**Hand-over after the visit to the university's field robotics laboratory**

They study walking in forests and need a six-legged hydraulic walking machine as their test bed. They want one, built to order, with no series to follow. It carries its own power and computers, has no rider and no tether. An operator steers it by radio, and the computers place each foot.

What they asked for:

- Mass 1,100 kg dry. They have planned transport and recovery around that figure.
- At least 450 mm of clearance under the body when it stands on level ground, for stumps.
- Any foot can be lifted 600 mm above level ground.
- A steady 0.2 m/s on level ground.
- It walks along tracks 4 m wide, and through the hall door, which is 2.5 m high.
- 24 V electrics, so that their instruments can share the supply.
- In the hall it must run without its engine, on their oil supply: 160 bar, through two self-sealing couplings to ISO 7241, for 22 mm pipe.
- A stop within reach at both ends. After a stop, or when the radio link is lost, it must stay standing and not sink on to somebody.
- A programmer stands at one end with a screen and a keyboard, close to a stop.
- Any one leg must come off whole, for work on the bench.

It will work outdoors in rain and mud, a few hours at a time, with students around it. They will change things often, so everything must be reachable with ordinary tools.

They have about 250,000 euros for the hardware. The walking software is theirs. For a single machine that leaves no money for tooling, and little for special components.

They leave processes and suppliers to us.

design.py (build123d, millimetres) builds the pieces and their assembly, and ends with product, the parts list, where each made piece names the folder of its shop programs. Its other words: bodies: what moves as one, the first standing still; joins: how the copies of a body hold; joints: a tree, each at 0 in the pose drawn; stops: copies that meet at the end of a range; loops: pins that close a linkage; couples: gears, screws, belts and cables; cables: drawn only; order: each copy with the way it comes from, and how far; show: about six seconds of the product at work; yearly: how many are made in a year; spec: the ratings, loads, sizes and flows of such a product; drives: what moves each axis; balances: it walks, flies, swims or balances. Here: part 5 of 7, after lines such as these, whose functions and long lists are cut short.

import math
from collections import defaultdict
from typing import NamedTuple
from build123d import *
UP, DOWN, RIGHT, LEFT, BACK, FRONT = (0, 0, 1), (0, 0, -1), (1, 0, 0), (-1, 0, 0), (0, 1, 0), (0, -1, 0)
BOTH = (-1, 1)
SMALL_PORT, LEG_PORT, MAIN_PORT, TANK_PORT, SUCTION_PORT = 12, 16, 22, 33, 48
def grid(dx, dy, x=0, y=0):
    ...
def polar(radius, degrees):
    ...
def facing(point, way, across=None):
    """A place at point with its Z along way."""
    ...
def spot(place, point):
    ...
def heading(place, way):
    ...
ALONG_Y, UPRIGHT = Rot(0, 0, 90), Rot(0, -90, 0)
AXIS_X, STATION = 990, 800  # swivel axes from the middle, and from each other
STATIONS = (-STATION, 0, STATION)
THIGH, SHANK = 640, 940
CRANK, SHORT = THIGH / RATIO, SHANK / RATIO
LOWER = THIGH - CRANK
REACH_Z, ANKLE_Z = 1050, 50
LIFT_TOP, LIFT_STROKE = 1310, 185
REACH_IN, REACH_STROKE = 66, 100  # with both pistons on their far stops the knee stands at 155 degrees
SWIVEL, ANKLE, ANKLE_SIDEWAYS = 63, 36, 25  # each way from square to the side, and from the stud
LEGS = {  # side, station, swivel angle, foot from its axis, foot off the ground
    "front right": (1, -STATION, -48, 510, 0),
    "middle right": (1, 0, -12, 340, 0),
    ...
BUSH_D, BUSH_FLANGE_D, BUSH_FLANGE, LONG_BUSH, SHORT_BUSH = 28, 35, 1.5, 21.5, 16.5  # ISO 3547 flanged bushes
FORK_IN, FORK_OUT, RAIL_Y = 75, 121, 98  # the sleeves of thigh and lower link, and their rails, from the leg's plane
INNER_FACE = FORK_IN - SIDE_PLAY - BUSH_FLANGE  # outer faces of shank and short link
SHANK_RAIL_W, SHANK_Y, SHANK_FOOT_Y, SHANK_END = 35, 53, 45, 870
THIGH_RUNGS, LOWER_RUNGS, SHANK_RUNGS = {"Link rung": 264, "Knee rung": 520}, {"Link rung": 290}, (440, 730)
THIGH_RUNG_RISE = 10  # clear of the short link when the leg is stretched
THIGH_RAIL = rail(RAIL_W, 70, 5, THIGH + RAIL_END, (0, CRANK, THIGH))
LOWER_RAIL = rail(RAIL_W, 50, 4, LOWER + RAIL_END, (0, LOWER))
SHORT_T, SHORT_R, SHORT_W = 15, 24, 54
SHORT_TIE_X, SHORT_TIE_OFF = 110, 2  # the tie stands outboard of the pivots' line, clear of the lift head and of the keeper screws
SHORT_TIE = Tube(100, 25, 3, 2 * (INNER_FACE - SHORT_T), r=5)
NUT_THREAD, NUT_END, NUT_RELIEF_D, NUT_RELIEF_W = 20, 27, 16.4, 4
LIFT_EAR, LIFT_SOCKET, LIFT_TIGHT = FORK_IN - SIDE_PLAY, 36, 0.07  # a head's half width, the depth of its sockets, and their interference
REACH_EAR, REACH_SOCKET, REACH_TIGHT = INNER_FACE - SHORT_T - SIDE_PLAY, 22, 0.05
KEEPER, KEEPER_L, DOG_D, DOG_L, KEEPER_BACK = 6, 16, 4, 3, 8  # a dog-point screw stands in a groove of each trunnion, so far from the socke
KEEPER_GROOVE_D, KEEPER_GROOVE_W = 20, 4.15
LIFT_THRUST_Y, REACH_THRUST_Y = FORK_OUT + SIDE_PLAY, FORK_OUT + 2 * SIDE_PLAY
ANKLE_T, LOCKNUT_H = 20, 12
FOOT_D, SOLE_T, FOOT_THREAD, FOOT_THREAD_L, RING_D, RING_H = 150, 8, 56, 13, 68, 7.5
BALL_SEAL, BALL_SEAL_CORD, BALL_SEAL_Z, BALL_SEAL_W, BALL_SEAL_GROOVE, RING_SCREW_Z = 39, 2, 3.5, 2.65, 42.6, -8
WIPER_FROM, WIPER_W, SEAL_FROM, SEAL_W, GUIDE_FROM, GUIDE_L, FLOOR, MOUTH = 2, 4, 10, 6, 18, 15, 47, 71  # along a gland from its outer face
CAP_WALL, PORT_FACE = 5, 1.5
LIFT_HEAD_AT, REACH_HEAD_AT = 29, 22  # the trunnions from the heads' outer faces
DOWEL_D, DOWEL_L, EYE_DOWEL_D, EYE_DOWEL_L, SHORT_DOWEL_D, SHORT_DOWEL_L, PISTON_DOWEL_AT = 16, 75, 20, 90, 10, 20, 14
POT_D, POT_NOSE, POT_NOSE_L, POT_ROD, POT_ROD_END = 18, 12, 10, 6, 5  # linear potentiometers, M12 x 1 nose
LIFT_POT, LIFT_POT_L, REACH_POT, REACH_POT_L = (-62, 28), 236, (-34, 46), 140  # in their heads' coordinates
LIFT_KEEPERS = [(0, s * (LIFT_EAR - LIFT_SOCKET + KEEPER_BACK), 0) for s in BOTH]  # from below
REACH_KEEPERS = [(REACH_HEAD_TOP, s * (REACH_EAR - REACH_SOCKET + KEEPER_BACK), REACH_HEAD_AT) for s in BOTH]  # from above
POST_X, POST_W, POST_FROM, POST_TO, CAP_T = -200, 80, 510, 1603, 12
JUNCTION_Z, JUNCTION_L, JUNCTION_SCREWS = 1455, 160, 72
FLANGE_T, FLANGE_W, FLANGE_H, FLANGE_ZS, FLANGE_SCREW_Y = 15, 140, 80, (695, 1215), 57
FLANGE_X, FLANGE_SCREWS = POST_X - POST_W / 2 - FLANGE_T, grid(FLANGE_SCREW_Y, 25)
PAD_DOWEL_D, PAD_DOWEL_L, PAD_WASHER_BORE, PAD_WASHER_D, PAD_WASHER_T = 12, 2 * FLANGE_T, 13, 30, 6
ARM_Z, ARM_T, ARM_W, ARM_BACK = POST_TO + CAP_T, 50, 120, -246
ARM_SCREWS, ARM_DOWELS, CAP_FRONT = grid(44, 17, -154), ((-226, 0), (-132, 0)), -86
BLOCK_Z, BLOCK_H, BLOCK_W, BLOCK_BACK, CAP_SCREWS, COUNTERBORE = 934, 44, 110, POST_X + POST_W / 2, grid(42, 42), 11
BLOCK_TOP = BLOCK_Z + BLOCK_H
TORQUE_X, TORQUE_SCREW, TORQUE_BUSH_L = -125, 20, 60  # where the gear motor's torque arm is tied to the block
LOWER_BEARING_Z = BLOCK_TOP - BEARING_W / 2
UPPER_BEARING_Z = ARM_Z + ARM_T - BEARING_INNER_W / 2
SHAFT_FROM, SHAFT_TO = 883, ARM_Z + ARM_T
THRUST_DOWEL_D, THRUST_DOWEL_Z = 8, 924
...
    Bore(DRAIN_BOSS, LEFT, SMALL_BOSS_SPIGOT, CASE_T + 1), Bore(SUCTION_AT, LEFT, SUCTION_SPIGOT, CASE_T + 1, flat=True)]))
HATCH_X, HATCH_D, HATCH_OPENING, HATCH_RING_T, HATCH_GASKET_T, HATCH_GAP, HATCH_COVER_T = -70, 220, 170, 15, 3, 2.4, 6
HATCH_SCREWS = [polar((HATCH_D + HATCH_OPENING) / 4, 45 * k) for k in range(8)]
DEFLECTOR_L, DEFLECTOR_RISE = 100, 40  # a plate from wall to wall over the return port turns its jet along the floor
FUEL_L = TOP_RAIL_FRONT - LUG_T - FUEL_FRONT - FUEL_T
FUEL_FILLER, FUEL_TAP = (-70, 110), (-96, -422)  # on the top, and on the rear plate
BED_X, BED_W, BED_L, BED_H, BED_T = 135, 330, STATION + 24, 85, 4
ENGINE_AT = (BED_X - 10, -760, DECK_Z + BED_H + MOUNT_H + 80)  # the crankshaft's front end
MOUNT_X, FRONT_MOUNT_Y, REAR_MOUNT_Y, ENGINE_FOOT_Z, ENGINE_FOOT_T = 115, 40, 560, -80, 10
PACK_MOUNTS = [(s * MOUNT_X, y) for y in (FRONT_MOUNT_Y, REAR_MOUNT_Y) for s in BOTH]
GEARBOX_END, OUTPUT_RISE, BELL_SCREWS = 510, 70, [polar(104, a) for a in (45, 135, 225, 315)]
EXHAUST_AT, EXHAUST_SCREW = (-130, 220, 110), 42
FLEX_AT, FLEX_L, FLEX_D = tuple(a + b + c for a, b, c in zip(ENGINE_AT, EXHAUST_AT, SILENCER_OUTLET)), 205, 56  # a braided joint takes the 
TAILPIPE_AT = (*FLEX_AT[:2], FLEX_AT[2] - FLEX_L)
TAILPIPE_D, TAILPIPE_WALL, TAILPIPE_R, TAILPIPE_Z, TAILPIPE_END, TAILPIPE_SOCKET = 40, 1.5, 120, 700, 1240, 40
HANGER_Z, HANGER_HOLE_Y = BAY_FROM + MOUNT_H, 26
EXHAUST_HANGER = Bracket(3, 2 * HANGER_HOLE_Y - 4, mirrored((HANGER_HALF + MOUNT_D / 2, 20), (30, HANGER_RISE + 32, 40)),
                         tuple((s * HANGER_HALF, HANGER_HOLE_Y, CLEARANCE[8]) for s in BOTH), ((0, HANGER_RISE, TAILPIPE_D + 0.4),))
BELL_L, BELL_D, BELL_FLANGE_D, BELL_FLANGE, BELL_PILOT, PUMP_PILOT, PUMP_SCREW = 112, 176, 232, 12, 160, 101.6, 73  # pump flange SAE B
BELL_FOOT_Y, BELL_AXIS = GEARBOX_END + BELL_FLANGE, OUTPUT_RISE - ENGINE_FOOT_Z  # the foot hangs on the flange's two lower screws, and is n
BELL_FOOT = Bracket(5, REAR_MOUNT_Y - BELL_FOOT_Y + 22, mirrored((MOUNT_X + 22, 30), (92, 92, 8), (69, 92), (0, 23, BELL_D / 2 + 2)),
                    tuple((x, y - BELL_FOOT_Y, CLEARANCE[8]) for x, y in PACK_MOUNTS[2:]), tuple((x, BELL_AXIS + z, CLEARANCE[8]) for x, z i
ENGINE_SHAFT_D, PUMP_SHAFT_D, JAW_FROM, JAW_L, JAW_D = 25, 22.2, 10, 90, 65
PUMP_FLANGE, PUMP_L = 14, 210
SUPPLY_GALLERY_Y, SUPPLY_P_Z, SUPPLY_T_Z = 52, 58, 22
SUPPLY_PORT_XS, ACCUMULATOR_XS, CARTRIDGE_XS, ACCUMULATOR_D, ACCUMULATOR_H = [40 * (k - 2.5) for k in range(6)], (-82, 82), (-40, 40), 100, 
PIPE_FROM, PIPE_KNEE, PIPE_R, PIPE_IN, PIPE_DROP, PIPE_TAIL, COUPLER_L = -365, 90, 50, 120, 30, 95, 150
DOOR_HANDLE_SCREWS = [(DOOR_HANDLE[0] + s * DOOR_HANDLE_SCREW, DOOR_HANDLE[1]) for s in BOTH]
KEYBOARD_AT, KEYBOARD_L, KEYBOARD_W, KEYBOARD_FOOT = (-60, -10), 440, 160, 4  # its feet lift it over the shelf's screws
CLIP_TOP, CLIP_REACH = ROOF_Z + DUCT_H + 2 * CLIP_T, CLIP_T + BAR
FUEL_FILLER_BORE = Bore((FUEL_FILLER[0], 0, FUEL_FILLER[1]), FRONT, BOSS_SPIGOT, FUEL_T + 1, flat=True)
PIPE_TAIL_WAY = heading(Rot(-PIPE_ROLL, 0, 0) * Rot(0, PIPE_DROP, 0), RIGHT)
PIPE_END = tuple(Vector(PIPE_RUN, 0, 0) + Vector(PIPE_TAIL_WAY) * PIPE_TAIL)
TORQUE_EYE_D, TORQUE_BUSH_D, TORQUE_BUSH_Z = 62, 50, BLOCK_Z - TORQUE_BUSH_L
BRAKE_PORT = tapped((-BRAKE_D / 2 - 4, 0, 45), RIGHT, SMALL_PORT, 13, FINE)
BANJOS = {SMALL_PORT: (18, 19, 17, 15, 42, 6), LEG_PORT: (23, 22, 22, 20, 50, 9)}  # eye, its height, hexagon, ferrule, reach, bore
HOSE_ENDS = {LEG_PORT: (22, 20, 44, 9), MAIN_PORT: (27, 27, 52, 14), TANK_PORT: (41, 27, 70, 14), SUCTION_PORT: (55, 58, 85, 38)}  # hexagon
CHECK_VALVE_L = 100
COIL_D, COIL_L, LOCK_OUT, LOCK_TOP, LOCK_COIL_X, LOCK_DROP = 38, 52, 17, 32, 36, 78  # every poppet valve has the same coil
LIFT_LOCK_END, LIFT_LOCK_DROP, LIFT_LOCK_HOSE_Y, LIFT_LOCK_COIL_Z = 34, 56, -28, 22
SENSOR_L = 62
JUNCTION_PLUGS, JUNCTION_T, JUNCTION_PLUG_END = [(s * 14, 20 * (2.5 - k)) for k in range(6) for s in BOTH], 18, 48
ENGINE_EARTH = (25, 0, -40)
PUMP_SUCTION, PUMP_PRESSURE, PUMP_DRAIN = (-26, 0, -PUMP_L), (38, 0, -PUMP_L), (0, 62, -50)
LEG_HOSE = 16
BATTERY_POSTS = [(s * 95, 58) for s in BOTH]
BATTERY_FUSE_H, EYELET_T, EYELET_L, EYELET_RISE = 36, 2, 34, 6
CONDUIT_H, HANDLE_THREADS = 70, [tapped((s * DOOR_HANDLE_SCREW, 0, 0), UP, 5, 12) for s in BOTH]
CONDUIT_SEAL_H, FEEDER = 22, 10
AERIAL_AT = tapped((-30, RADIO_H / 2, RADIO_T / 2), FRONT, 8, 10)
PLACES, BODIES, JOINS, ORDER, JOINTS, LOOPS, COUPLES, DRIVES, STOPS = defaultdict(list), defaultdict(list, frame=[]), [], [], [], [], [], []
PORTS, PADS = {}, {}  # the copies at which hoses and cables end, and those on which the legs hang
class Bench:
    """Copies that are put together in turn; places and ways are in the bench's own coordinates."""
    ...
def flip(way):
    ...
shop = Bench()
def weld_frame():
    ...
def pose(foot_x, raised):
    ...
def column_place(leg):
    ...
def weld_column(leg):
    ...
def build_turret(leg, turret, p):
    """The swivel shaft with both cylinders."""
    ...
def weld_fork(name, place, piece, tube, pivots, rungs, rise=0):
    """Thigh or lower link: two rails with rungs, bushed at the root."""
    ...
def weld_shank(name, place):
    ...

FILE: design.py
def weld_short_link(name, place):
    bench = Bench(name, place, name)
    plates = [bench.put("Short link", facing((0, -INNER_FACE, 0), BACK, RIGHT))]
    tie = bench.put("Short link tie", Pos(SHORT_TIE_X, 0, -SHORT_TIE_OFF - SHORT_TIE.h / 2) * ALONG_Y, weld=plates)
    plates.append(bench.put("Short link", facing((0, INNER_FACE - SHORT_T, 0), BACK, RIGHT), BACK, weld=tie))
    for s, plate in zip(BOTH, plates):
        bench.screw("Short bush", [(x, s * (INNER_FACE + BUSH_FLANGE), 0) for x in (0, SHORT)], (0, s, 0), press=plate)
    return bench


def build_foot(leg, turret, shank, p):
    bench = Bench(f"{leg} foot", turret * Pos(*p.foot), f"{leg} foot")
    stud = bench.on(bench.place.inverse() * shank, f"{leg} shank")
    stud.put("Ball stud", facing((SHANK, 0, 0), LEFT))
    out, up = polar(-100, p.shank)
    ring, base = (Bench(f"{leg} {name}", bench.place, bench.body) for name in ("foot ring", "socket"))
    ring.put(f"O-ring {BALL_SEAL}", Pos(0, 0, BALL_SEAL_Z), DOWN, 25, press=ring.put("Foot ring", Location()))
    bench.take(ring, path=[(0, 0, 7), (out, 0, up)])
    foot = base.put("Foot", Location())
    base.put("Ball cup", Location(), UP, 40, press=foot)  # packed with grease
    base.put("Sole", Pos(0, 0, -ANKLE_Z), DOWN, 20, glue=foot)
    bench.take(base, DOWN, 40)
    bench.screw("Set screw", [(FOOT_THREAD / 2 + CAP_WALL, 0, RING_SCREW_Z)], RIGHT, 15)
    stud.put("Stud nut", facing((SHANK_END + ANKLE_T, 0, 0), RIGHT), LEFT, 60)
    return bench


def feed_side(leg):
    """The side of the column on which its two supply hoses leave."""
    side, station = LEGS[leg][:2]
    return side * math.copysign(1, CROSSINGS[station] - station)


FAR_FEED_ANGLE = 48  # the farther supply hose starts outward, round the nearer


def build_manifold(leg):
    bench = Bench(f"{leg} manifold", column_place(leg) * Pos(MANIFOLD_X, MANIFOLD_Y, ARM_Z + ARM_T + MANIFOLD_H))
    body = bench.put("Manifold", Location())
    bench.screw("Gallery plug", [(MANIFOLD_ENDS[0], s * GALLERY_Y, -GALLERY_DEPTH) for s in BOTH], LEFT)
    bench.screw("Small expander", [RING_DROP], UP, 20, press=body)
    for axis in PORT_RELIEFS:
        bench.screw("Expander", [(VALVE_XS[axis], MANIFOLD_SIDES[-1], -GALLERY_DEPTH)], FRONT, 20, press=body)
        bench.screw(f"{axis.capitalize()} relief", [(VALVE_XS[axis], RELIEF_Y, -MANIFOLD_H)], DOWN)
    for s, y in MANIFOLD_SIDES.items():
        for axis, x in VALVE_XS.items():
            PORTS[leg, (axis, s)], = bench.screw("Lock valve" if axis == "reach" else "Small banjo", [(x, y, -WORK_DEPTH)], (0, s, 0), across=DOWN)
            if axis != "swivel":
                PORTS[leg, (axis, s, "sensor")], = bench.screw("Pressure sensor", [(x, y, -SENSOR_DEPTH)], (0, s, 0), across=UP)
    PORTS[leg, "pilot"], = bench.screw("Small banjo", [PILOT_PORT], (0, PRESSURE_SIDE, 0), across=(-polar(1, 70)[0], 0, -polar(1, 70)[1]))
    return bench

def build_leg(leg):
    side, station, swivel, foot_x, raised = LEGS[leg]
    p, column = pose(foot_x, raised), column_place(leg)
    turret = column * Rot(0, 0, swivel)
    hub, lift, reach, rotor, thigh, lower, short, shank, foot = (f"{leg} {b}" for b in ("turret", "lift", "reach", "rotor", "thigh", "lower link", "short link", "shank",
            "foot"))
    bench = Bench(leg, column)
    turning = bench.on(Rot(0, 0, swivel), hub)
    frame = weld_column(leg)
    bench.take(frame)
    shaft = build_turret(leg, turret, p)
    bench.take(shaft, path=[(0, 0, BLOCK_TOP - SHAFT_FROM + 5), (300, 0, 0)])
    bench.steps[-1]["turn"] = {"at": spot(column, (0, 0, 0)), "axis": UP, "angle": -swivel}  # it goes in square to the side
    JOINS.append([shaft.outer, frame.block, "press"])
    bench.screw("Screw M10x45", [(x, y, BLOCK_Z + COUNTERBORE) for x, y in CAP_SCREWS], DOWN, 70)

    # swivel drive
    motor_z = GEAR_Z - REDUCER_L - BRAKE_L
    gear = Bench(f"{leg} swivel drive", column)
    output = gear.on(Rot(0, 0, swivel), hub)
    drive = [gear.copy("Swivel reducer", Pos(0, 0, GEAR_Z)), output.copy("Reducer output", Pos(0, 0, GEAR_Z)), gear.copy("Swivel brake", Pos(0, 0, motor_z)),
             gear.copy("Swivel motor", Pos(0, 0, motor_z)), gear.copy("Motor rotor", Pos(0, 0, motor_z), rotor)]
    gear.step(drive)
    gear.screw("Screw M8x160", [(x, y, motor_z + MOTOR_RECESS - MOTOR_L) for x, y in MOTOR_SCREWS], DOWN, 170)
    gear.put("Torque bush", Pos(TORQUE_X, 0, TORQUE_BUSH_Z), DOWN, 70, press=drive[0])
    coupling = output.put("Swivel coupling", Pos(0, 0, COUPLING_Z), UP, 40)
    output.screw("Screw M10x25", [(x, y, COUPLING_Z + COUPLING_FLANGE) for x, y in OUTPUT_SCREWS], UP, 60)  # class 12.9: they carry the torque by friction
    for s in BOTH:
        PORTS[leg, ("motor", s)], = gear.screw("Small banjo", [(MOTOR_PORT_X, s * MOTOR_PORT_Y, motor_z + MOTOR_PORT_Z)], LEFT, across=(0, s * polar(1, 55)[0], polar(1, 55)[1]))
    PORTS[leg, "brake"], = gear.screw("Small banjo", [(BRAKE_PORT.at[0], 0, motor_z + BRAKE_PORT.at[2])], LEFT, across=(0, *polar(1, 10)))
    bench.take(gear, path=[(0, 0, SHAFT_FROM - COUPLING_Z - COUPLING_L - 3), (300, 0, 0)])
    turning.put("Thrust dowel", facing((0, -DOWEL_L / 2, THRUST_DOWEL_Z), BACK), (0, -math.copysign(1, swivel), 0), 130, press=[shaft.shaft, coupling])
    bench.screw("Screw M20x90", [(TORQUE_X, 0, TORQUE_BUSH_Z)], DOWN, 100)

    # top arm, upper bearing, angle sensor and valves
    top = ARM_Z + ARM_T
    bench.screw("Short dowel", [(x, y, ARM_Z - SHORT_DOWEL_L / 2) for x, y in ARM_DOWELS], UP, 20, press=frame.cap)
    arm = bench.put("Top arm", Pos(0, 0, ARM_Z))
    # The shaft floats in the upper bearing
    bench.step([bench.copy("Bearing outer ring", Pos(0, 0, UPPER_BEARING_Z), press=arm), turning.copy("Bearing inner ring", Pos(0, 0, UPPER_BEARING_Z))], UP, 60)
    bench.screw("Screw M10x50", [(x, y, top - COUNTERBORE) for x, y in ARM_SCREWS], UP, 70)
    stub = turning.put("Stub pin", Pos(0, 0, top - STUB_PIN_DEPTH), UP, 30, press=shaft.shaft)
    bellows = turning.put("Bellows coupling", Pos(0, 0, top + BELLOWS_Z), UP, 30, clamp=stub)
    bench.put("Bearing cover", Pos(0, 0, top))
    bench.screw("Screw M5x20", [(x, y, top + COVER_T) for x, y in COVER_SCREWS], UP)
    bench.screw("Lifting eye", [(x, y, top) for x, y in LIFTING_EYES], UP, across=BACK)
    PORTS[leg, "angle pot"] = bench.copy("Angle pot", Pos(0, 0, top + COVER_DOME))
    bench.step([PORTS[leg, "angle pot"], turning.copy("Angle pot shaft", Pos(0, 0, top + COVER_DOME), clamp=bellows)], UP, 50)
    bench.screw("Key plug", [(LANTERN_D / 2, 0, top + KEY_HOLE_Z)], RIGHT, 20)
    bench.take(build_manifold(leg))
    valves = bench.on(Pos(MANIFOLD_X, MANIFOLD_Y, top + MANIFOLD_H))
    valves.screw("Screw M8x70", [(x, y, -MANIFOLD_RECESS) for x, y in MANIFOLD_SCREWS], UP, 90)
    for axis, x in VALVE_XS.items():
        PORTS[leg, (axis, "valve")] = valves.put("Valve", Pos(x, 0, 0))
    valves.screw("Screw M5x50", [(x + u, v, VALVE_CLAMP) for x in VALVE_XS.values() for u, v in VALVE_SCREWS], UP, 70)
    for s in BOTH:
        turn = feed_side(leg) * (90 if s == feed_side(leg) else FAR_FEED_ANGLE)
        PORTS[leg, ("gallery", s)], = valves.screw("Leg banjo", [(FEED_X, s * FEED_Y, 0)], UP, across=(*polar(1, turn), 0))
    PORTS[leg, "distributor"] = bench.put("Distributor", facing((POST_X, POST_W / 2, JUNCTION_Z), BACK, LEFT), BACK)
    bench.screw("Screw M4x10", [(POST_X, POST_W / 2 + 6, JUNCTION_Z + s * JUNCTION_SCREWS) for s in BOTH], BACK)

    # pantograph
    root, inner = Pos(0, 0, p.root_z), Pos(p.reach_x, 0, REACH_Z)
    thigh_at, lower_at, short_at = root * Rot(0, -p.thigh, 0), inner * Rot(0, -p.thigh, 0), inner * Rot(0, 180 - p.shank, 0)
    shank_at = thigh_at * Pos(THIGH, 0, 0) * Rot(0, p.thigh - p.shank, 0)
    turning.take(weld_short_link(short, turret * short_at), RIGHT, 320)
    turning.take(weld_fork(lower, turret * lower_at, "Lower rail", LOWER_RAIL, (LOWER,), LOWER_RUNGS), RIGHT, 320)
    for s in BOTH:
        turning.screw("Thrust washer", [(p.reach_x, s * REACH_THRUST_Y, REACH_Z)], (0, s, 0), 10, body=reach)
        turning.screw("Reach trunnion", [(p.reach_x, s * REACH_EAR, REACH_Z)], (0, s, 0), 100, body=reach, press=shaft.heads[1])
    keeper = KEEPER_GROOVE_D / 2 + KEEPER_L  # from a trunnion's axis to its keeper's top
    turning.screw("Keeper screw", [(p.reach_x, -y, REACH_Z + keeper) for _, y, _ in REACH_KEEPERS], UP, 40, body=reach)
    turning.take(weld_fork(thigh, turret * thigh_at, "Thigh rail", THIGH_RAIL, (CRANK, THIGH), THIGH_RUNGS, THIGH_RUNG_RISE), RIGHT, 600)
    for s in BOTH:
        turning.screw("Thrust washer", [(0, s * LIFT_THRUST_Y, p.root_z)], (0, s, 0), 10, body=lift)
        turning.screw("Lift trunnion", [(0, s * LIFT_EAR, p.root_z)], (0, s, 0), 95, body=lift, press=shaft.heads[0])
    for _, y, _ in LIFT_KEEPERS:
        turning.screw("Keeper screw", [(0, y, p.root_z - keeper)], DOWN, 60, body=lift, then=[(0, math.copysign(250, y), 0)])
    leg_shank = weld_shank(shank, turret * shank_at)
    leg_shank.take(build_foot(leg, turret, turret * shank_at, p), RIGHT, 50)
    turning.take(leg_shank, RIGHT, 300)
    for body, place, x in ((thigh, thigh_at, CRANK), (thigh, thigh_at, THIGH), (lower, lower_at, LOWER)):
        link = turning.on(place, body)
        link.screw("Link pin", [(x, 0, 0)], BACK, 280)
        for s in BOTH:
            link.screw(f"Nut M{NUT_THREAD}", [(x, s * FORK_OUT, 0)], (0, s, 0))

    shop.take(bench, (side, 0, 0), 200)
    inside, overhead = shop.on(column), [(0, 0, 1300)]
    for z, flange in frame.flanges.items():
        inside.screw("Pad dowel", [(FLANGE_X + FLANGE_T, s * FLANGE_SCREW_Y, z) for s in BOTH], LEFT, 220, then=overhead, press=[flange, PADS[side, station, z]])
    for piece, x in (("Pad washer", FLANGE_X - FLANGE_T), ("Screw M12x35", FLANGE_X - FLANGE_T - PAD_WASHER_T)):
        inside.screw(piece, [(x, y, z + dz) for z in FLANGE_ZS for y, dz in FLANGE_SCREWS], LEFT, 220, then=overhead)

    # axes
    def joint(name, kind, on, moves, place, axis=BACK, **more):
        JOINTS.append({"name": f"{leg} {name}", "type": kind, "on": on, "moves": moves, "at": spot(turret * place, (0, 0, 0)), "axis": heading(turret, axis), **more})

    lifts, reaches = [LIFT_TOP - LIFT_STROKE - p.root_z, LIFT_TOP - p.root_z], [REACH_IN - p.reach_x, REACH_IN + REACH_STROKE - p.reach_x]
    # Neighbours that swing toward each other can meet within this range; the controller keeps them apart
    swivels = [-SWIVEL - swivel, SWIVEL - swivel]
    joint("swivel", "hinge", "frame", hub, Pos(0, 0, LOWER_BEARING_Z), UP, range=swivels)
    joint("lift", "slide", hub, lift, root, UP, range=lifts)
    joint("reach", "slide", hub, reach, inner, RIGHT, range=reaches)
    joint("hip", "hinge", lift, thigh, root)
    joint("knee", "hinge", thigh, shank, shank_at)
    joint("lower pivot", "hinge", reach, lower, inner)
    joint("short pivot", "hinge", reach, short, inner)
    # The ground sets the ankle. It tilts ANKLE any way from its stud and spins freely about it; "turn" is the tilt in the leg's plane
    stud, sideways = -90 - p.shank, [-ANKLE_SIDEWAYS, ANKLE_SIDEWAYS]
    joint("ankle", "ball", shank, foot, Pos(*p.foot), range={"turn": [stud - ANKLE, stud + ANKLE], "tilt": sideways, "lean": sideways}, holds_by="load",
          after={f"{leg} lift": -20})
    joint("motor", "hinge", "frame", rotor, Pos(0, 0, motor_z), UP)
    LOOPS.extend({"between": bodies, "at": spot(turret * place, (x, 0, 0)), "axis": heading(turret, BACK)} for bodies, place, x in (([short, thigh], thigh_at, CRANK),
            ([lower, shank], lower_at, LOWER)))
    COUPLES.append({"follows": f"{leg} motor", "drive": f"{leg} swivel", "ratio": REDUCTION, "between": [drive[4], drive[1]], "unit": True})
    STOPS.extend({"joint": f"{leg} swivel", "at": at, "between": [coupling, frame.stop]} for at in swivels)
    for name, ends, (piston, *glands) in zip(("lift", "reach"), (lifts, reaches), shaft.ends):
        STOPS.extend({"joint": f"{leg} {name}", "at": at, "between": [piston, gland]} for at, gland in zip(ends, glands))
    # At 160 bar the motor's 32 cm3 give 81 N m, times 25 at 80%; the lift ring has 2199 mm2, the reach ring 1385 mm2.
    # The reach cap has 3848 mm2 and works against the ring; its port relief holds it to 112 bar, which leaves 21 kN.
    # Without current a spring brake holds the swivel, and poppet lock valves shut the lift's loaded chamber and both reach lines.
    DRIVES.extend([{"joint": f"{leg} swivel", "by": drive[3:], "rated": 1500, "peak": 1620, "speed": 60, "brake": True},
                   {"joint": f"{leg} lift", "by": shaft.cylinders[0], "rated": 30000, "peak": 35000, "speed": 125, "brake": True},
                   {"joint": f"{leg} reach", "by": shaft.cylinders[1], "rated": 16000, "peak": 21000, "speed": 100, "brake": True}])


# ---------------------------------------------------------------- the body's equipment

def weld_case(name, place, piece, box, ends):
    bench = Bench(name, place)
    bench.shell = bench.put(piece, Location())
    bench.ends = [bench.put(end, end_place(box, s), (s, 0, 0), 30, weld=bench.shell) for s, end in zip(BOTH, ends)]
    bench.world = bench.on(place.inverse())
    return bench


def fit_lid_nuts(bench, box, shell):
    for side in BOTH:
        bench.screw("Clinch nut M5", [(x, s * (box.w / 2 - CASE_T), box.h - LID_SCREW_DROP) for x, s in lid_screws(box) if s == side], (0, -side, 0), 10, press=shell)


def earth(bench, at, way, across, screw):
    """A cable lug on bare metal."""
    lug, = bench.screw("Cable lug", [at], way, 20, across)
    bench.screw(screw, [tuple(Vector(at) + Vector(way) * EYELET_T)], way, 20)
    return lug


def fit_glands(bench, glands, way_out=lambda at: ()):
    for at, out in glands:
        bench.screw("Cable gland", [at], out, 15)
        bench.screw("Gland nut", [tuple(Vector(at) - Vector(out) * CASE_T)], flip(out), 15, then=way_out(at))


def close_case(bench, name, piece, box, path=None, screw_path=(15, ())):
    """The lid with its gasket, in the box's own coordinates."""
    lid = Bench(f"{name} lid", bench.place * Pos(0, 0, box.h + GASKET_GAP + LID_T) * Rot(180, 0, 0))
    lid.put(f"{name} gasket", Pos(0, 0, LID_T), glue=lid.put(piece, Location()))
    if name == "Converter":
        x, y = CONDUIT_AT[0], -CONDUIT_AT[1]
        fitting, = lid.screw("Conduit fitting", [(x, y, 0)], DOWN)
        lid.screw("Conduit nut", [(x, y, LID_T)], UP)
        lid.screw("Conduit seal", [(x, y, CONDUIT_SEAL_H - CONDUIT_H)], DOWN, across=RIGHT, press=fitting)
    if name == "Relay":
        lid.screw("Door handle", [(*DOOR_HANDLE[::-1], 0)], DOWN, across=BACK)
        lid.screw("Screw M5x10", [(z, x, LID_T) for x, z in DOOR_HANDLE_SCREWS], UP)
        lid.screw("Breather", [(z, x, 0) for x, z in DOOR_BREATHERS], DOWN)
        lid.screw("Breather nut", [(z, x, LID_T) for x, z in DOOR_BREATHERS], UP)
    bench.take(lid, UP, 40, path)
    for side in BOTH:
        bench.screw("Button screw M5x8", [(x, s * (box.w / 2 + LID_GAP + LID_T), box.h - LID_SCREW_DROP) for x, s in lid_screws(box) if s == side], (0, side, 0), screw_path[0],
                    then=screw_path[1])


def fit_battery_cabinet():
    box = weld_case("battery cabinet", BATTERY_PLACE, "Battery case", BATTERY_CASE, ("Battery case floor",))
    floor = BATTERY_FLOOR + CASE_T
    box.world.put("Battery tray", Pos(BATTERY_X, BATTERY_Y, floor), BACK, 250, weld=box.ends[0])
    box.put("Battery case back", Pos(0, 0, BATTERY_CASE.h - CASE_T), weld=[box.shell, box.ends[0]])
    box.world.screw("Clinch nut M6", [(x, y, floor) for x, y in BATTERY_FEET], UP, 10, press=box.ends[0])
    fit_lid_nuts(box.world.on(BATTERY_MOUTH_PLACE), BATTERY_MOUTH, box.shell)
    box.world.screw("Clinch nut M5", [(x, BATTERY_FRONT + CASE_T, z) for x, z in PANEL_SOCKET_SCREWS], BACK, 10, press=box.shell)
    box.world.screw("Battery tie", [(x, BATTERY_Y, floor + BATTERY_TIE_L) for x in BATTERY_TIES], UP)
    fit_glands(box.world, BATTERY_GLANDS)
    shop.take(box, path=[(0, 0, 3), (-655, 0, 0), (0, 0, -520)])
    shop.step([shop.copy("Mount pad", Pos(x, y, BAY_FROM)) for x, y in BATTERY_FEET[:2]], LEFT, 30)
    shop.step([shop.copy("Mount pad", Pos(x, y, BAY_FROM)) for x, y in BATTERY_FEET[2:]], RIGHT, 30)
    shop.screw("Screw M6x25", [(x, y, BAY_FROM - FLOOR_BEARER.t) for x, y in BATTERY_FEET], DOWN)
    for piece, at in (("Charger socket", CHARGER_SOCKET), ("Instrument socket", INSTRUMENT_SOCKET)):
        shop.screw(piece, [at], FRONT, 60, UP)
    shop.screw("Screw M5x10", [(x, BATTERY_FRONT - 3, z) for x, z in PANEL_SOCKET_SCREWS], FRONT)
    shop.screw("Master switch", [MASTER_SWITCH], FRONT, 60, RIGHT)
    shop.screw("Gland nut", [tuple(Vector(MASTER_SWITCH) + Vector(BACK) * CASE_T)], BACK, 45, then=[(0, 0, 250), (-150, 0, 0), (0, -400, 0)])
    PORTS["battery earth"] = earth(shop, (*BATTERY_EARTH, BAY_FROM), UP, LEFT, "Screw M6x12")


def fit_batteries():
    """They go in from the front and from above."""
    floor, top = BATTERY_FLOOR + CASE_T, BATTERY_FLOOR + CASE_T + BATTERY_H
    right = shop.put("Battery", Pos(BATTERY_XS[1], BATTERY_Y, floor), path=[(0, 0, 15), (-BATTERY_L, 0, 0), (0, 0, 560), (0, -400, 0)])
    shop.put("Battery", Pos(BATTERY_XS[0], BATTERY_Y, floor), path=[(0, 0, 575), (0, -400, 0)])
    shop.put("Battery clamp", Pos(BATTERY_X, BATTERY_Y, top), path=[(0, 0, 30), (-20, 0, 0), (0, 0, 345), (-50, 0, 0), (0, -300, 0)])
    shop.screw("Nut M8", [(x, BATTERY_Y, top + BATTERY_CLAMP.t) for x in BATTERY_TIES], UP, 20)
    shop.put("Battery fuse", Pos(BATTERY_XS[1] + BATTERY_POSTS[1][0], BATTERY_Y + BATTERY_POSTS[1][1], top), UP, 30, clamp=right)
    # In service, beside the relay box, the lid comes out tilted
    close_case(shop.on(BATTERY_MOUTH_PLACE), "Battery", "Battery lid", BATTERY_MOUTH, [(0, 0, 140), (0, 130, 0), (-400, 0, 0)], (80, [(0, 0, -600)]))


def fit_computers():
    box = weld_case("computer cabinet", CABINET_PLACE, "Computer case", COMPUTER_CASE, ("Computer case end",) * 2)
    front = Bench("computer cabinet front", CABINET_PLACE * Pos(0, 0, COMPUTER_CASE.h))
    plate = front.put("Computer case front", Location(), weld=[box.shell, *box.ends])
    front.screw("Clinch nut M5", [b.at for b in COMPUTER_CASE_FRONT.bores], DOWN, 10, press=plate)
    box.take(front)
    inside, back, screws = box.world, CABINET_BACK + CASE_T, [(y + u, BOARD_Z + v) for y in BAY_YS for u, v in BOARD_SCREWS]
    computer_screws = [(y + s * COMPUTER_SCREW, LEG_COMPUTER_Z) for y in BAY_YS for s in BOTH]
    fuse_screws = [(CABINET_FUSES + s * UNIT_SCREW, CABINET_FUSES_Z) for s in BOTH]

    def by_window(at):
        window = min(WINDOW_YS, key=lambda y: abs(y - at[1]))
        return [(0, window - at[1], WINDOW_Z - at[2]), (400, 0, 0)]

    inside.screw("Clinch nut M4", [(CABINET_BACK, y, z) for y, z in computer_screws], LEFT, 10, press=box.shell)
    inside.screw("Clinch nut M5", [(CABINET_BACK, y, z) for y, z in fuse_screws], LEFT, 10, press=box.shell)
    inside.step([inside.copy("Standoff", facing((CABINET_BACK, y, z), RIGHT), press=box.shell) for y, z in screws], LEFT, 20)
    fit_glands(inside, CABINET_GLANDS + CABINET_FEEDS, by_window)
    inside.screw("Leg board", [(CABINET_BACK + STANDOFF_L, y, BOARD_Z) for y in BAY_YS], RIGHT, 200, BACK)
    inside.screw("Board screw", [(BOARD_FACE, y, z) for y, z in screws], RIGHT, 15)
    inside.screw("Computer", [(back, y, LEG_COMPUTER_Z) for y in BAY_YS], RIGHT, 200, BACK)
    inside.screw("Screw M4x8", [(back + 3, y, z) for y, z in computer_screws], RIGHT, 15)
    inside.screw("Fuse box", [(back, CABINET_FUSES, CABINET_FUSES_Z)], RIGHT, 200, BACK)
    inside.screw("Screw M5x10", [(back + 3, y, z) for y, z in fuse_screws], RIGHT)
    shop.take(box, path=[(-6, 0, 0), (0, 1800, 0)])
    shop.screw("Screw M8x16", [(CABINET_X - CASE_T, y, z) for y in STATIONS[:2] for z in CABINET_SCREW_ZS], LEFT, 260, then=[(0, 2100, 0)])
    for k, y in enumerate(WINDOW_YS, 1):
        lid = Bench(f"computer lid {k}", facing((CABINET_X + WINDOW_GAP, y, WINDOW_Z), RIGHT, BACK))
        lid.put("Computer gasket", Pos(0, 0, -WINDOW_GASKET_T), DOWN, glue=lid.put("Computer lid", Location()))
        between_legs = [(0, STATION / 2 - y % STATION, 0), (900, 0, 0)]
        shop.take(lid, path=[(30, 0, 0), *between_legs])
        shop.screw("Button screw M5x12", [(CABINET_X + WINDOW_GAP + LID_T, y + u, WINDOW_Z + v) for u, v in WINDOW_SCREWS], RIGHT, 30, then=between_legs)


FUEL_PLACE = facing((TANK_INSIDE, TOP_RAIL_FRONT - LUG_T, TANK_TOP), FRONT, RIGHT)
COOLER_PLACE = facing((BAR - SIDE, COOLER_Y, (LOW_Z + MID_Z) / 2), RIGHT, BACK)


def fit_tanks():
    shop.put("Cooler", COOLER_PLACE, path=[(10, 0, 0), (0, 60, 0), (0, 0, 1400)])
    shop.on(COOLER_PLACE).screw("Screw M6x16", [(x, y, 3) for x, y in grid(COOLER_SCREW_Y, (MID_Z - LOW_Z) / 2)], UP, 170, then=[(0, 1500, 0)])
    oil = weld_case("oil tank", TANK_PLACE, "Oil tank", OIL_TANK, ("Oil tank end",) * 2)
    oil.put("Tank baffle", facing((HATCH_X, 0, 0), LEFT, FRONT), UP, 130, weld=oil.shell)
    oil.world.put("Return deflector", Pos(TANK_X, RETURN_Y, TANK_FLOOR + CASE_T + DEFLECTOR_RISE), LEFT, 130, weld=oil.shell)
    side = oil.put("Oil tank side", Pos(0, 0, OIL_TANK.h), weld=[oil.shell, *oil.ends])
    oil.put("Hatch ring", Pos(HATCH_X, 0, TANK_W), weld=side)
    for y in (TOP_RAIL_BACK + LUG_T, -BAR / 2):
        oil.world.put("Tank lug", facing((TANK_X, y, TANK_TOP), FRONT, RIGHT), weld=oil.shell)
    for at, out in TANK_BOSSES.values():
        oil.world.screw("Tank boss", [at], out, weld=oil.shell)
    oil.world.screw("Small boss", [DRAIN_BOSS], RIGHT, weld=oil.shell)
    oil.world.screw("Suction boss", [SUCTION_AT], RIGHT, weld=oil.shell)
    shop.take(oil, path=[(0, 0, -70), (20, 0, 0), (0, 1700, 0)])
    hatch = shop.on(TANK_PLACE * Pos(HATCH_X, 0, TANK_W + HATCH_RING_T))
    hatch.put("Hatch gasket", Location())
    hatch.put("Hatch cover", Pos(0, 0, HATCH_GAP))
    hatch.screw("Screw M6x16", [(x, y, HATCH_GAP + HATCH_COVER_T) for x, y in HATCH_SCREWS], UP)
    for (name, (at, out)), piece in zip(TANK_BOSSES.items(), ("Filler cap", "Sump plug", "Tank hose end", "Level glass")):
        PORTS[name], = shop.screw(piece, [tuple(Vector(at) + Vector(out) * BOSS_H)], out)
    shop.screw("Suction cock", [tuple(Vector(SUCTION_AT) + Vector(RIGHT) * SUCTION_BOSS_H)], RIGHT, across=UP)
    PORTS["drain"], = shop.screw("Small banjo", [tuple(Vector(DRAIN_BOSS) + Vector(RIGHT) * BOSS_H)], RIGHT, across=FRONT)
    fuel = Bench("fuel tank", FUEL_PLACE)
    shell = fuel.put("Fuel tank shell", Location())
    belly = fuel.put("Fuel tank belly", Location(), LEFT, weld=shell)
    back = fuel.put("Fuel tank back", Pos(0, 0, -LUG_T), DOWN, weld=[shell, belly])
    fuel.put("Fuel tank front", Pos(0, 0, FUEL_L), weld=[shell, belly])
    fuel.screw("Tank boss", [FUEL_FILLER_BORE.at], BACK, weld=shell)
    fuel.screw("Small boss", [(*FUEL_TAP, -LUG_T)], DOWN, weld=back)
    fuel.screw("Filler cap", [(FUEL_FILLER[0], BOSS_H, FUEL_FILLER[1])], BACK)
    fuel.screw("Fuel tap", [(*FUEL_TAP, -LUG_T - BOSS_H)], DOWN, across=RIGHT)
    shop.take(fuel, FRONT, 420)
    shop.screw("Screw M8x65", [(x, TOP_RAIL_FRONT - LUG_T, z) for x, z in TANK_LUG_SCREWS], FRONT, 80)
    shop.screw("Screw M8x60", [(x, -BAR / 2 - LUG_T, z) for x, z in TANK_LUG_SCREWS], FRONT, 80)
    shop.screw("Nut M8", [(x, y, z) for x, z in TANK_LUG_SCREWS for y in (TOP_RAIL_BACK + LUG_T, BAR / 2)], BACK)


ENGINE_PLACE = Pos(*ENGINE_AT)
BELL_PLACE = ENGINE_PLACE * facing((0, GEARBOX_END, OUTPUT_RISE), BACK, RIGHT)
PUMP_PLACE = BELL_PLACE * Pos(0, 0, BELL_L) * Rot(180, 0, 0)
SUPPLY_PLACE = Pos(SUPPLY_X, TOP_RAIL_BACK, TOP_Z)

def fit_power_pack():
    pack = Bench("power pack")
    engine, crank = pack.copy("Engine", ENGINE_PLACE), pack.copy("Engine shaft", BELL_PLACE, "pump drive")
    pack.step([engine, crank])
    bell, pump = pack.on(BELL_PLACE), pack.on(PUMP_PLACE)
    bell.put("Jaw coupling", Pos(0, 0, JAW_FROM), body="pump drive", press=crank)  # keyed, and held along the shaft by its own set screw
    bell.put("Bell housing", Location(), UP, 120)
    crankcase = pack.on(ENGINE_PLACE)
    crankcase.put("Bell foot", Pos(0, BELL_FOOT_Y, ENGINE_FOOT_Z), DOWN)
    crankcase.screw("Screw M8x25", [(x, BELL_FOOT_Y, OUTPUT_RISE + z) for x, z in BELL_SCREWS if z > 0], BACK)
    crankcase.screw("Screw M8x30", [(x, BELL_FOOT_Y + BELL_FOOT.t, OUTPUT_RISE + z) for x, z in BELL_SCREWS if z < 0], BACK)
    pump.step([pump.copy("Pump", Location()), pump.copy("Pump shaft", Location(), "pump drive")], DOWN, 60)
    pump.screw("Screw M12x35", [(s * PUMP_SCREW, 0, -PUMP_FLANGE) for s in BOTH], DOWN)
    PORTS["pump in"], = pump.screw("Suction hose end", [PUMP_SUCTION], DOWN)
    PORTS["pump out"], = pump.screw("Check valve", [PUMP_PRESSURE], DOWN)
    PORTS["pump drain"], = pump.screw("Small banjo", [PUMP_DRAIN], BACK, across=LEFT)
    PORTS["engine earth"] = earth(crankcase, ENGINE_EARTH, FRONT, DOWN, "Screw M6x12")
    JOINTS.append({"name": "pump drive", "type": "hinge", "on": "frame", "moves": "pump drive", "at": spot(BELL_PLACE, (0, 0, 0)), "axis": BACK})
    bed = shop.on(ENGINE_PLACE)
    bed.screw("Rubber mount", [(x, y, ENGINE_FOOT_Z - MOUNT_H) for x, y in PACK_MOUNTS], UP)
    bed.screw("Nut M8", [(x, y, ENGINE_FOOT_Z - MOUNT_H - BED_T) for x, y in PACK_MOUNTS], DOWN)
    shop.take(pack, BACK, 1650)
    bed.screw("Screw M8x20", [(x, y, ENGINE_FOOT_Z + ENGINE_FOOT_T) for x, y in PACK_MOUNTS[:2]], UP)
    bed.screw("Screw M8x16", [(x, y, ENGINE_FOOT_Z + BELL_FOOT.t) for x, y in PACK_MOUNTS[2:]], UP)
    hangers = [(x, y) for x in HANGER_MOUNT_XS for y in STATIONS[1:]]
    shop.screw("Rubber mount", [(x, y, BAY_FROM) for x, y in hangers], UP)
    tail = Bench("tailpipe")
    pipe = tail.put("Tailpipe", Pos(*TAILPIPE_AT))
    for y in STATIONS[1:]:
        tail.put("Exhaust hanger", Pos(EXHAUST_X, y - HANGER_HOLE_Y, HANGER_Z), BACK, TAILPIPE_END - y + 50, weld=pipe)
    shop.take(tail, path=[(0, 0, 10), (0, 1600, 0)])
    shop.screw("Screw M8x16", [(x, y, HANGER_Z + EXHAUST_HANGER.t) for x, y in hangers], UP, 60, then=[(0, 1400, 0)])
    flex = shop.put("Flex joint", Pos(*FLEX_AT), UP, 1300, clamp=pipe)
    bed.put("Silencer", Pos(*EXHAUST_AT), UP, 900, clamp=flex)
    bed.screw("Screw M8x20", [(EXHAUST_AT[0] - 8, EXHAUST_AT[1] + s * EXHAUST_SCREW, EXHAUST_AT[2]) for s in BOTH], LEFT)
    for x, y in FILTERS.values():
        shop.put("Filter", Pos(x, y, DECK_Z), DOWN, 600)
        shop.screw("Button screw M8x20", [(x + s * FILTER_SCREW, y, DECK_Z + DECK_T) for s in BOTH], UP)
    supply = Bench("supply", SUPPLY_PLACE)
    supply.put("Supply block", Location())
    for z in (SUPPLY_P_Z, SUPPLY_T_Z):
        PORTS.update(zip(((x, z) for x in SUPPLY_PORT_XS), supply.screw("Leg hose end", [(x, SUPPLY_W, z) for x in SUPPLY_PORT_XS], BACK)))
        for s in BOTH:
            end = {(-1, SUPPLY_T_Z): "Return check valve", (1, SUPPLY_P_Z): "Hall valve"}.get((s, z), "Main hose end")
            PORTS[s, z], = supply.screw(end, [(s * SUPPLY_L / 2, SUPPLY_GALLERY_Y, z)], (s, 0, 0), across=BACK)
    for piece, x in zip(("Relief valve", "Dump valve"), CARTRIDGE_XS):
        supply.screw(piece, [(x, SUPPLY_GALLERY_Y, 0)], DOWN, 60)
    supply.screw("Accumulator", [(x, SUPPLY_GALLERY_Y, DEEP) for x in ACCUMULATOR_XS], UP)
    shop.take(supply, UP, 200)
    shop.screw("Screw M8x60", [(x, TOP_RAIL_FRONT, z) for x, z in SUPPLY_SCREWS], FRONT, 80)
    clamps = [(s * RAIL_X, y) for s in BOTH for y in CROSSINGS.values()]
    shop.screw("Hose clamp half", [(x, y, SUPPLY_PLANE - HOSE_CLAMP_HALF) for x, y in clamps], UP, across=RIGHT)
    shop.step([shop.copy("Hose clamp half", facing((x, y, SUPPLY_PLANE + HOSE_CLAMP_HALF), DOWN, RIGHT)) for x, y in clamps], UP, 40)
    shop.screw("Screw M8x40", [(x, y, SUPPLY_PLANE + HOSE_CLAMP_HALF) for x, y in clamps], UP, 50)


def fit_boxes():
    for s, (x, y) in zip(BOTH, DECK_EARTHS):
        PORTS["deck earth", s] = earth(shop, (x, y, DECK_Z + DECK_T), UP, (s, 0, 0), "Screw M6x10")
    relay = weld_case("relay box", RELAY_PLACE, "Relay case", RELAY_CASE, ("Relay case floor", "Relay case top"))
    inside = relay.world
    fit_lid_nuts(relay, RELAY_CASE, relay.shell)
    inside.screw("Clinch nut M5", [(PANEL_X - CASE_T, y, z) for y, z in PANEL_SCREWS], LEFT, 10, press=relay.shell)
    inside.screw("Clinch nut M5", [(x, RELAY_BACK, PANEL_Z + s * UNIT_SCREW) for x in RELAY_UNITS.values() for s in BOTH], BACK, 10, press=relay.shell)
    inside.screw("Clinch nut M6", [(x, y, RELAY_FLOOR + CASE_T) for x, y in RELAY_FEET], UP, 10, press=relay.ends[0])
    inside.screw("Clinch nut M6", [(x, y, RELAY_TOP - CASE_T) for x, y in CONVERTER_FEET], DOWN, 10, press=relay.ends[1])
    for piece, x in RELAY_UNITS.items():
        inside.screw(piece, [(x, RELAY_BACK - CASE_T, PANEL_Z)], FRONT, 280, UP)
    inside.screw("Screw M5x10", [(x, RELAY_BACK - CASE_T - 3, PANEL_Z + s * UNIT_SCREW) for x in RELAY_UNITS.values() for s in BOTH], FRONT)
    inside.screw("Connector panel", [(PANEL_X, PANEL_Y, PANEL_Z)], RIGHT, across=BACK)
    inside.screw("Button screw M5x8", [(PANEL_X + PANEL_T, y, z) for y, z in PANEL_SCREWS], RIGHT)
    fit_glands(inside, [*RELAY_GLANDS, *(((PANEL_X + PANEL_T, y, z), RIGHT) for y, z in PANEL_GLANDS)])
    inside.screw("Start switch", [(PANEL_X + PANEL_T, *START_SWITCH)], RIGHT, 60, UP)
    inside.screw("Gland nut", [(PANEL_X, *START_SWITCH)], LEFT, 50, then=[(0, -150, 0)])
    close_case(relay, "Relay", "Relay door", RELAY_CASE)
    shop.screw("Mount pad", [(x, y, DECK_Z + DECK_T) for x, y in RELAY_FEET], UP)
    shop.take(relay, FRONT, 300)
    shop.screw("Screw M6x25", [(x, y, DECK_Z) for x, y in RELAY_FEET], DOWN)

    converter = weld_case("converter box", CONVERTER_PLACE, "Converter case", CONVERTER_CASE, ("Converter gland end", "Converter case end"))
    inside, floor = converter.world, CONVERTER_FLOOR + CASE_T
    fit_lid_nuts(converter, CONVERTER_CASE, converter.shell)
    inside.screw("Clinch nut M5", [(x, y, CONVERTER_FLOOR) for x, y in CONVERTER_SCREWS], DOWN, 10, press=converter.shell)
    inside.screw("Converter", [(CONVERTER_X, y, floor) for y in CONVERTER_YS], UP, 260, RIGHT)
    inside.screw("Terminal block", [(CONVERTER_X, TERMINAL_Y, floor)], UP, 260, RIGHT)
    inside.screw("Screw M5x10", [(x, y, floor + 3) for x, y in CONVERTER_SCREWS], UP)
    fit_glands(inside, CONVERTER_GLANDS)
    shop.screw("Mount pad", [(x, y, RELAY_TOP) for x, y in CONVERTER_FEET], UP)
    shop.take(converter, path=[(0, 0, 6), (0, -480, 0)])
    shop.screw("Screw M6x20", [(x, y, floor) for x, y in CONVERTER_FEET], UP)
    close_case(shop.on(CONVERTER_PLACE), "Converter", "Converter lid", CONVERTER_CASE)

    top = weld_case("top box", TOP_BOX_PLACE, "Top case", TOP_CASE, ("Top case left end", "Top case right end"))
    inside, floor = top.world, TOP_BOX_FLOOR + CASE_T
    fit_lid_nuts(top, TOP_CASE, top.shell)
    inside.screw("Clinch nut M4", [(x, y, TOP_BOX_FLOOR) for x, y in TOP_BOX_SCREWS], DOWN, 10, press=top.shell)
    inside.screw("Computer", [(*BODY_COMPUTER, floor)], UP, 180, RIGHT)
    for (x, y), turn in INCLINOMETERS:
        inside.put("Inclinometer", Pos(x, y, floor) * Rot(0, 0, turn), UP, 180)
    inside.screw("Screw M4x8", [(x, y, floor + 3) for x, y in TOP_BOX_SCREWS], UP)
    inside.screw("Clinch nut M5", [(TOP_SOCKET[0] - CASE_T, TOP_SOCKET[1] + s * SOCKET_SCREW, TOP_SOCKET[2]) for s in BOTH], LEFT, 10, press=top.ends[1])
    inside.screw("Operator socket", [TOP_SOCKET], RIGHT, across=BACK)
    inside.screw("Screw M5x10", [(TOP_SOCKET[0] + 3, TOP_SOCKET[1] + s * SOCKET_SCREW, TOP_SOCKET[2]) for s in BOTH], RIGHT)
    feet = [(x, y) for x in BEARER_XS for y in FOOT_YS]
    shop.screw("Rubber mount", [(x, y, ROOF_Z) for x, y in feet], UP)
    shop.take(top)
    shop.screw("Screw M8x12", [(x, y, floor) for x, y in feet], UP)
    close_case(shop.on(TOP_BOX_PLACE), "Top", "Top lid", TOP_CASE)


RADIO_PLACE = facing((RADIO_X, TOP_RAIL_FRONT, RADIO_Z), FRONT, RIGHT)
MONITOR_PLACE = Pos(MONITOR_X, MONITOR_Y, MONITOR_Z)


def fit_front():
    shop.step([shop.copy(piece, MONITOR_PLACE) for piece in ("Monitor", "Screen rim", "Screen")], FRONT, 280)
    shop.on(MONITOR_PLACE).screw("Screw M6x16", [(x, y, -STAND_T) for x, y in MONITOR_SCREWS], DOWN)
    shelf = shop.on(SHELF_PLACE)
    desk = shelf.put("Shelf", Location(), DOWN, 60)
    shelf.screw("Button screw M5x12", [(x, y, 0) for x, y in SHELF_SCREWS], DOWN)
    shelf.put("Keyboard", facing((*KEYBOARD_AT, 0), DOWN, RIGHT), DOWN, 60, glue=desk)
    radio = shop.on(RADIO_PLACE)
    radio.put("Radio", Location())
    radio.screw("Screw M5x12", [(s * RADIO_SCREW_X, 0, 3) for s in BOTH], UP)
    radio.screw("Aerial", [AERIAL_AT.at], BACK)
    shop.screw("Stop button", [(-UPPER_POST_X, -END_Y, UPPER_POST_TOP + POST_CAP.t)], UP, across=RIGHT)
    for x, y, z in END_BUTTONS:
        end = math.copysign(1, y)
        shop.screw("Stop button", [(x, y + end * BUTTON_PAD.t, z)], (0, end, 0), 30, RIGHT)
    for piece, x in (("Loom guard", GUARD_X), *(("Duct clip", x) for x in CLIP_XS)):
        shop.put(piece, Pos(x, TOP_RAIL_FRONT - CLIP_T, CLIP_TOP), FRONT, 60)
    shop.screw("Button screw M5x12", [(x, TOP_RAIL_FRONT - CLIP_T, CLIP_SCREW_Z) for x in (*CLIP_XS, *GUARD_SCREW_XS)], FRONT)
    for z in PIPE_ZS:
        shop.screw("Pipe clamp half", [(x, PIPE_Y + PIPE_CLAMP_HALF, z) for x in FRONT_POSTS[1:]], FRONT, 40, RIGHT)
        pipe = shop.on(Pos(PIPE_FROM, PIPE_Y, z))
        tube = pipe.put("Service pipe", Location(), FRONT, 160)
        pipe.screw("Quick coupling", [PIPE_END], PIPE_TAIL_WAY, 25, crimp=tube)  # by a cutting ring
        pipe.screw("Pipe union", [(0, PIPE_IN, 0)], BACK, 25, crimp=tube)
        shop.step([shop.copy("Pipe clamp half", facing((x, PIPE_Y - PIPE_CLAMP_HALF, z), BACK, RIGHT), clamp=tube) for x in FRONT_POSTS[1:]], FRONT, 40)
    shop.screw("Screw M6x40", [(x, PIPE_Y - PIPE_CLAMP_HALF + PIPE_CLAMP_RECESS, z) for x in FRONT_POSTS[1:] for z in PIPE_SCREW_ZS], FRONT, 60)


weld_frame()
fit_battery_cabinet()
for name in LEGS:
    build_leg(name)
fit_computers()
fit_tanks()
fit_power_pack()
fit_batteries()
fit_boxes()
fit_front()


# ================================================================ hoses and cables

CABLES = []
# Pressure hoses are SAE 100R17, whose tightest bends are R50 (DN6), R65 (DN10) and R100 (DN16); the suction hose is SAE 100R4 DN38, R150
WORK_HOSE, MAIN_HOSE, SUCTION_HOSE, LOOM, LEAD, BEND = 12, 22, 50, 12, 5, 5  # diameters; the easiest bend, in diameters
HOSE, SHEATH, PALE_SHEATH = "black rubber", "#2c2a30 plastic", "#d8d4bc plastic"


def lay(d, finish, *corners, radius=None):
    """A hose or cable through corners, each a point on the frame or (body, point); every corner is rounded."""
    bodies, points = zip(*(c if isinstance(c[0], str) else ("frame", c) for c in corners))
    runs = [Vector(b) - Vector(a) for a, b in zip(points, points[1:])]
    ways = [run.normalized() for run in runs]
    turns = [0, *(math.tan(math.radians(a.get_angle(b)) / 2) for a, b in zip(ways, ways[1:])), 0]
    room = [run.length / (a + b + 1e-9) for run, a, b in zip(runs, turns, turns[1:])]
    through = [(bodies[0], Vector(points[0]), ways[0])]
    for k in range(1, len(runs)):
        reach = min(radius or BEND * d, room[k - 1], room[k]) * turns[k]
        through += [(bodies[k], Vector(points[k]) - ways[k - 1] * reach, ways[k - 1]), (bodies[k], Vector(points[k]) + ways[k] * reach, ways[k])]
    through.append((bodies[-1], Vector(points[-1]), ways[-1]))
    kept = [a for a, b in zip(through, through[1:]) if (a[1] - b[1]).length > 1.5] + through[-1:]
    CABLES.append({"d": d, "finish": finish, "through": [[body, [round(v, 1) for v in at], [round(v, 3) for v in way]] for body, at, way in kept]})


def outlet(copy, at, way, run):
    """The mouth of a fitting on that copy, and the first corner, so far along its way."""
    piece, number = copy.rsplit("-", 1)
    place, body = PLACES[piece][int(number) - 1], next(body for body, names in BODIES.items() if copy in names)
    return [(body, spot(place, at)), (body, spot(place, Vector(at) + Vector(way) * run))]


def banjo(copy, run):
    _, high, _, _, reach, _ = BANJOS[LEG_PORT if copy.startswith("Leg") else SMALL_PORT]
    return outlet(copy, (reach, 0, high / 2), RIGHT, run)


def hose_end(name, run):
    if PORTS[name].startswith(("Return check valve", "Hall valve")):  # longer, but the hose's first corner stays where a plain end puts it
        return outlet(PORTS[name], (0, 0, CHECK_VALVE_L), UP, run + HOSE_ENDS[MAIN_PORT][2] - CHECK_VALVE_L)
    thread = {"Leg": LEG_PORT, "Main": MAIN_PORT, "Tank": TANK_PORT, "Suction": SUCTION_PORT}[PORTS[name].split()[0]]
    return outlet(PORTS[name], (0, 0, HOSE_ENDS[thread][2]), UP, run)


def pipe_leg(leg):
    """Six work hoses and the brake's pilot hose from the manifold, hanging in loops beside the column."""
    column, p = column_place(leg), pose(*LEGS[leg][3:])
    turret, port = column * Rot(0, 0, LEGS[leg][2]), lambda name: PORTS[leg, name]

    def fixed(*points):
        return [spot(column, point) for point in points]

    def carried(body, *points):
        return [(f"{leg} {body}", spot(turret, point)) for point in points]

    lift_lock = outlet(port("lift cap"), (LIFT_LOCK_DROP, LIFT_LOCK_HOSE_Y, LOCK_OUT), RIGHT, 160)
    lay(WORK_HOSE, PALE_SHEATH, *banjo(port(("lift", -1)), 70), *fixed((-140, -128, 1315)), *lift_lock[::-1])
    lay(WORK_HOSE, PALE_SHEATH, *banjo(port(("lift", 1)), 50), *fixed((-120, 100, 1500), (-150, 132, 1100)), *banjo(port("lift head"), 150)[::-1])
    for s, name, run in ((-1, "reach cap", 70), (1, "reach head", 70)):
        lock = outlet(port(("reach", s)), (LOCK_DROP, 0, LOCK_OUT), RIGHT, 40)
        lay(WORK_HOSE, HOSE, *lock, *fixed((-150, s * 100, 1500), (-205, s * 110, 812)), *carried("turret", (-15, s * 108, 985)), *banjo(port(name), run)[::-1])
        lay(WORK_HOSE, HOSE, *banjo(port(("swivel", s)), 40), *fixed((-158, s * 72, 1520), (-156, s * 56, 1300), (-130, s * 56, 720)),
            *banjo(port(("motor", s)), 35)[::-1])
    lay(WORK_HOSE, HOSE, *banjo(port("pilot"), 40), *fixed((-134, 72, 1470), (-128, 74, 860)), *banjo(port("brake"), 75)[::-1])


def wire_leg(leg):
    """Eleven leads from the distributor on the post; the three lock valves hang on one, side by side."""
    column, p = column_place(leg), pose(*LEGS[leg][3:])
    turret, port = column * Rot(0, 0, LEGS[leg][2]), lambda name: PORTS[leg, name]
    plugs = iter(enumerate(JUNCTION_PLUGS))

    def lead(points, *rest):
        k, (x, y) = next(plugs)
        start = outlet(port("distributor"), (x, y, JUNCTION_PLUG_END), UP, 20 + 6 * (k // 2))
        lay(LEAD, SHEATH, *start, *(spot(column, point) for point in points), *rest)

    for axis, points, run in (("reach", [(-200, 135, 1680)], 100), ("swivel", [], 45), ("lift", [], 125)):
        lead(points, *outlet(port((axis, "valve")), (0, VALVE_END, 26), BACK, run)[::-1])
    behind = POST_X - POST_W / 2 - 10
    for axis, s, points, run in (("reach", 1, [(-212, 155, 1600)], 35), ("lift", 1, [], 22), ("reach", -1, [(behind, 120, 1490), (behind, -215, 1490)], 38),
                                 ("lift", -1, [(behind, 120, 1470), (behind, -150, 1470), (-135, -190, 1560)], 22)):
        lead(points, *outlet(port((axis, s, "sensor")), (0, 0, SENSOR_L), UP, run)[::-1])

    def coil(s, x, run):
        return outlet(port(("reach", s)), (LOCK_COIL_X + x, 0, LOCK_TOP + COIL_L), UP, run)

    lead([(-150, 160, 1560)], *coil(1, 5, 36)[::-1])
    lay(LEAD, SHEATH, *coil(1, -5, 50), *(spot(column, (behind, y, 1580)) for y in (180, -240)), *coil(-1, -5, 45)[::-1])
    plug, (body, (x, y, z)) = outlet(port("lift cap"), (LIFT_LOCK_END + COIL_L - 12, COIL_D / 2, LIFT_LOCK_COIL_Z), BACK, 30)
    lay(LEAD, SHEATH, *coil(-1, 5, 32), *(spot(column, point) for point in ((-130, -220, 1560), (-115, -150, 1380))), (body, (x, y, z - 70)), (body, (x, y, z)), plug)
    lead([(-90, 150, 1600)], *outlet(port("angle pot"), (0, 30, 22), BACK, 30)[::-1])
    lead([(-140, 130, 1380), (-105, 70, 1380)], *outlet(port("lift pot"), (-POT_D / 2, 0, LIFT_POT_L - 15), LEFT, 20)[::-1])
    tip = p.reach_x - REACH_HEAD_AT + MOUTH + REACH_POT_L - 15
    lead([(-195, 135, 830)], (f"{leg} turret", spot(turret, (0, 128, 965))), (f"{leg} reach", spot(turret, (p.reach_x + 70, 20, 965))),
         *((f"{leg} reach", spot(turret, (tip, -REACH_POT[1], z))) for z in (965, REACH_Z + REACH_POT[0] - POT_D / 2)))


LOOM_Z, UNDER_BED, PAST_EXHAUST = 1200, 1160, -450
BAYS = dict(zip(("front right", "front left", "middle left", "middle right", "rear left", "rear right"), BAY_YS))
SUPPLY_PORTS = dict(zip(("front left", "middle left", "rear left", "rear right", "middle right", "front right"), SUPPLY_PORT_XS))


def feed_leg(leg):
    """Pressure and tank hose from the supply block, and the loom to the leg's board."""
    side, station = LEGS[leg][:2]
    toward, port = math.copysign(1, CROSSINGS[station] - station), SUPPLY_PORTS[leg]
    x = SUPPLY_X + port
    for line, gallery in enumerate((toward * side, -toward * side)):  # the gallery nearer to the clamp first
        z = SUPPLY_P_Z if gallery == PRESSURE_SIDE else SUPPLY_T_Z
        mouth = banjo(PORTS[leg, ("gallery", gallery)], 34)
        y, level, (out, _, high) = CROSSINGS[station] + toward * HOSE_PITCH * (line - 0.5), TOP_Z + z + 30 * (station > 0), mouth[1][1]
        over = [(x, -350, level)] * (station > 0)
        lay(LEG_HOSE, HOSE, *mouth[:line + 1], (out, y, high), (side * (SIDE + 15), y, SUPPLY_PLANE), (side * 380, y, SUPPLY_PLANE), (x, y, level), *over, *hose_end((port, z), 60)[::-1][station <= 0:])
    bay, y = BAYS[leg], station + side * 150
    start = outlet(PORTS[leg, "distributor"], (*JUNCTION_PLUGS[-1], JUNCTION_PLUG_END), UP, 150 - POST_W / 2 - JUNCTION_PLUG_END)
    cross = bay if bay > 0 else min(bay, PAST_EXHAUST)
    across = {"front right": [], "middle right": [(560, y, LOOM_Z)], "rear right": [(560, y, LOOM_Z)]}.get(leg,
            [(-600, y, LOOM_Z), (-560, cross - 120 if station < 0 else cross + 100, LOOM_Z), (-330, cross, UNDER_BED), (400, cross, UNDER_BED)])
    lay(LOOM, SHEATH, *start, (start[1][1][0], y, LOOM_Z), *across, (LOOM_X, bay, LOOM_Z if side > 0 else UNDER_BED), (LOOM_X, bay, BOARD_Z + LOOM_PLUG[1]),
        (BOARD_FACE, bay, BOARD_Z + LOOM_PLUG[1]))
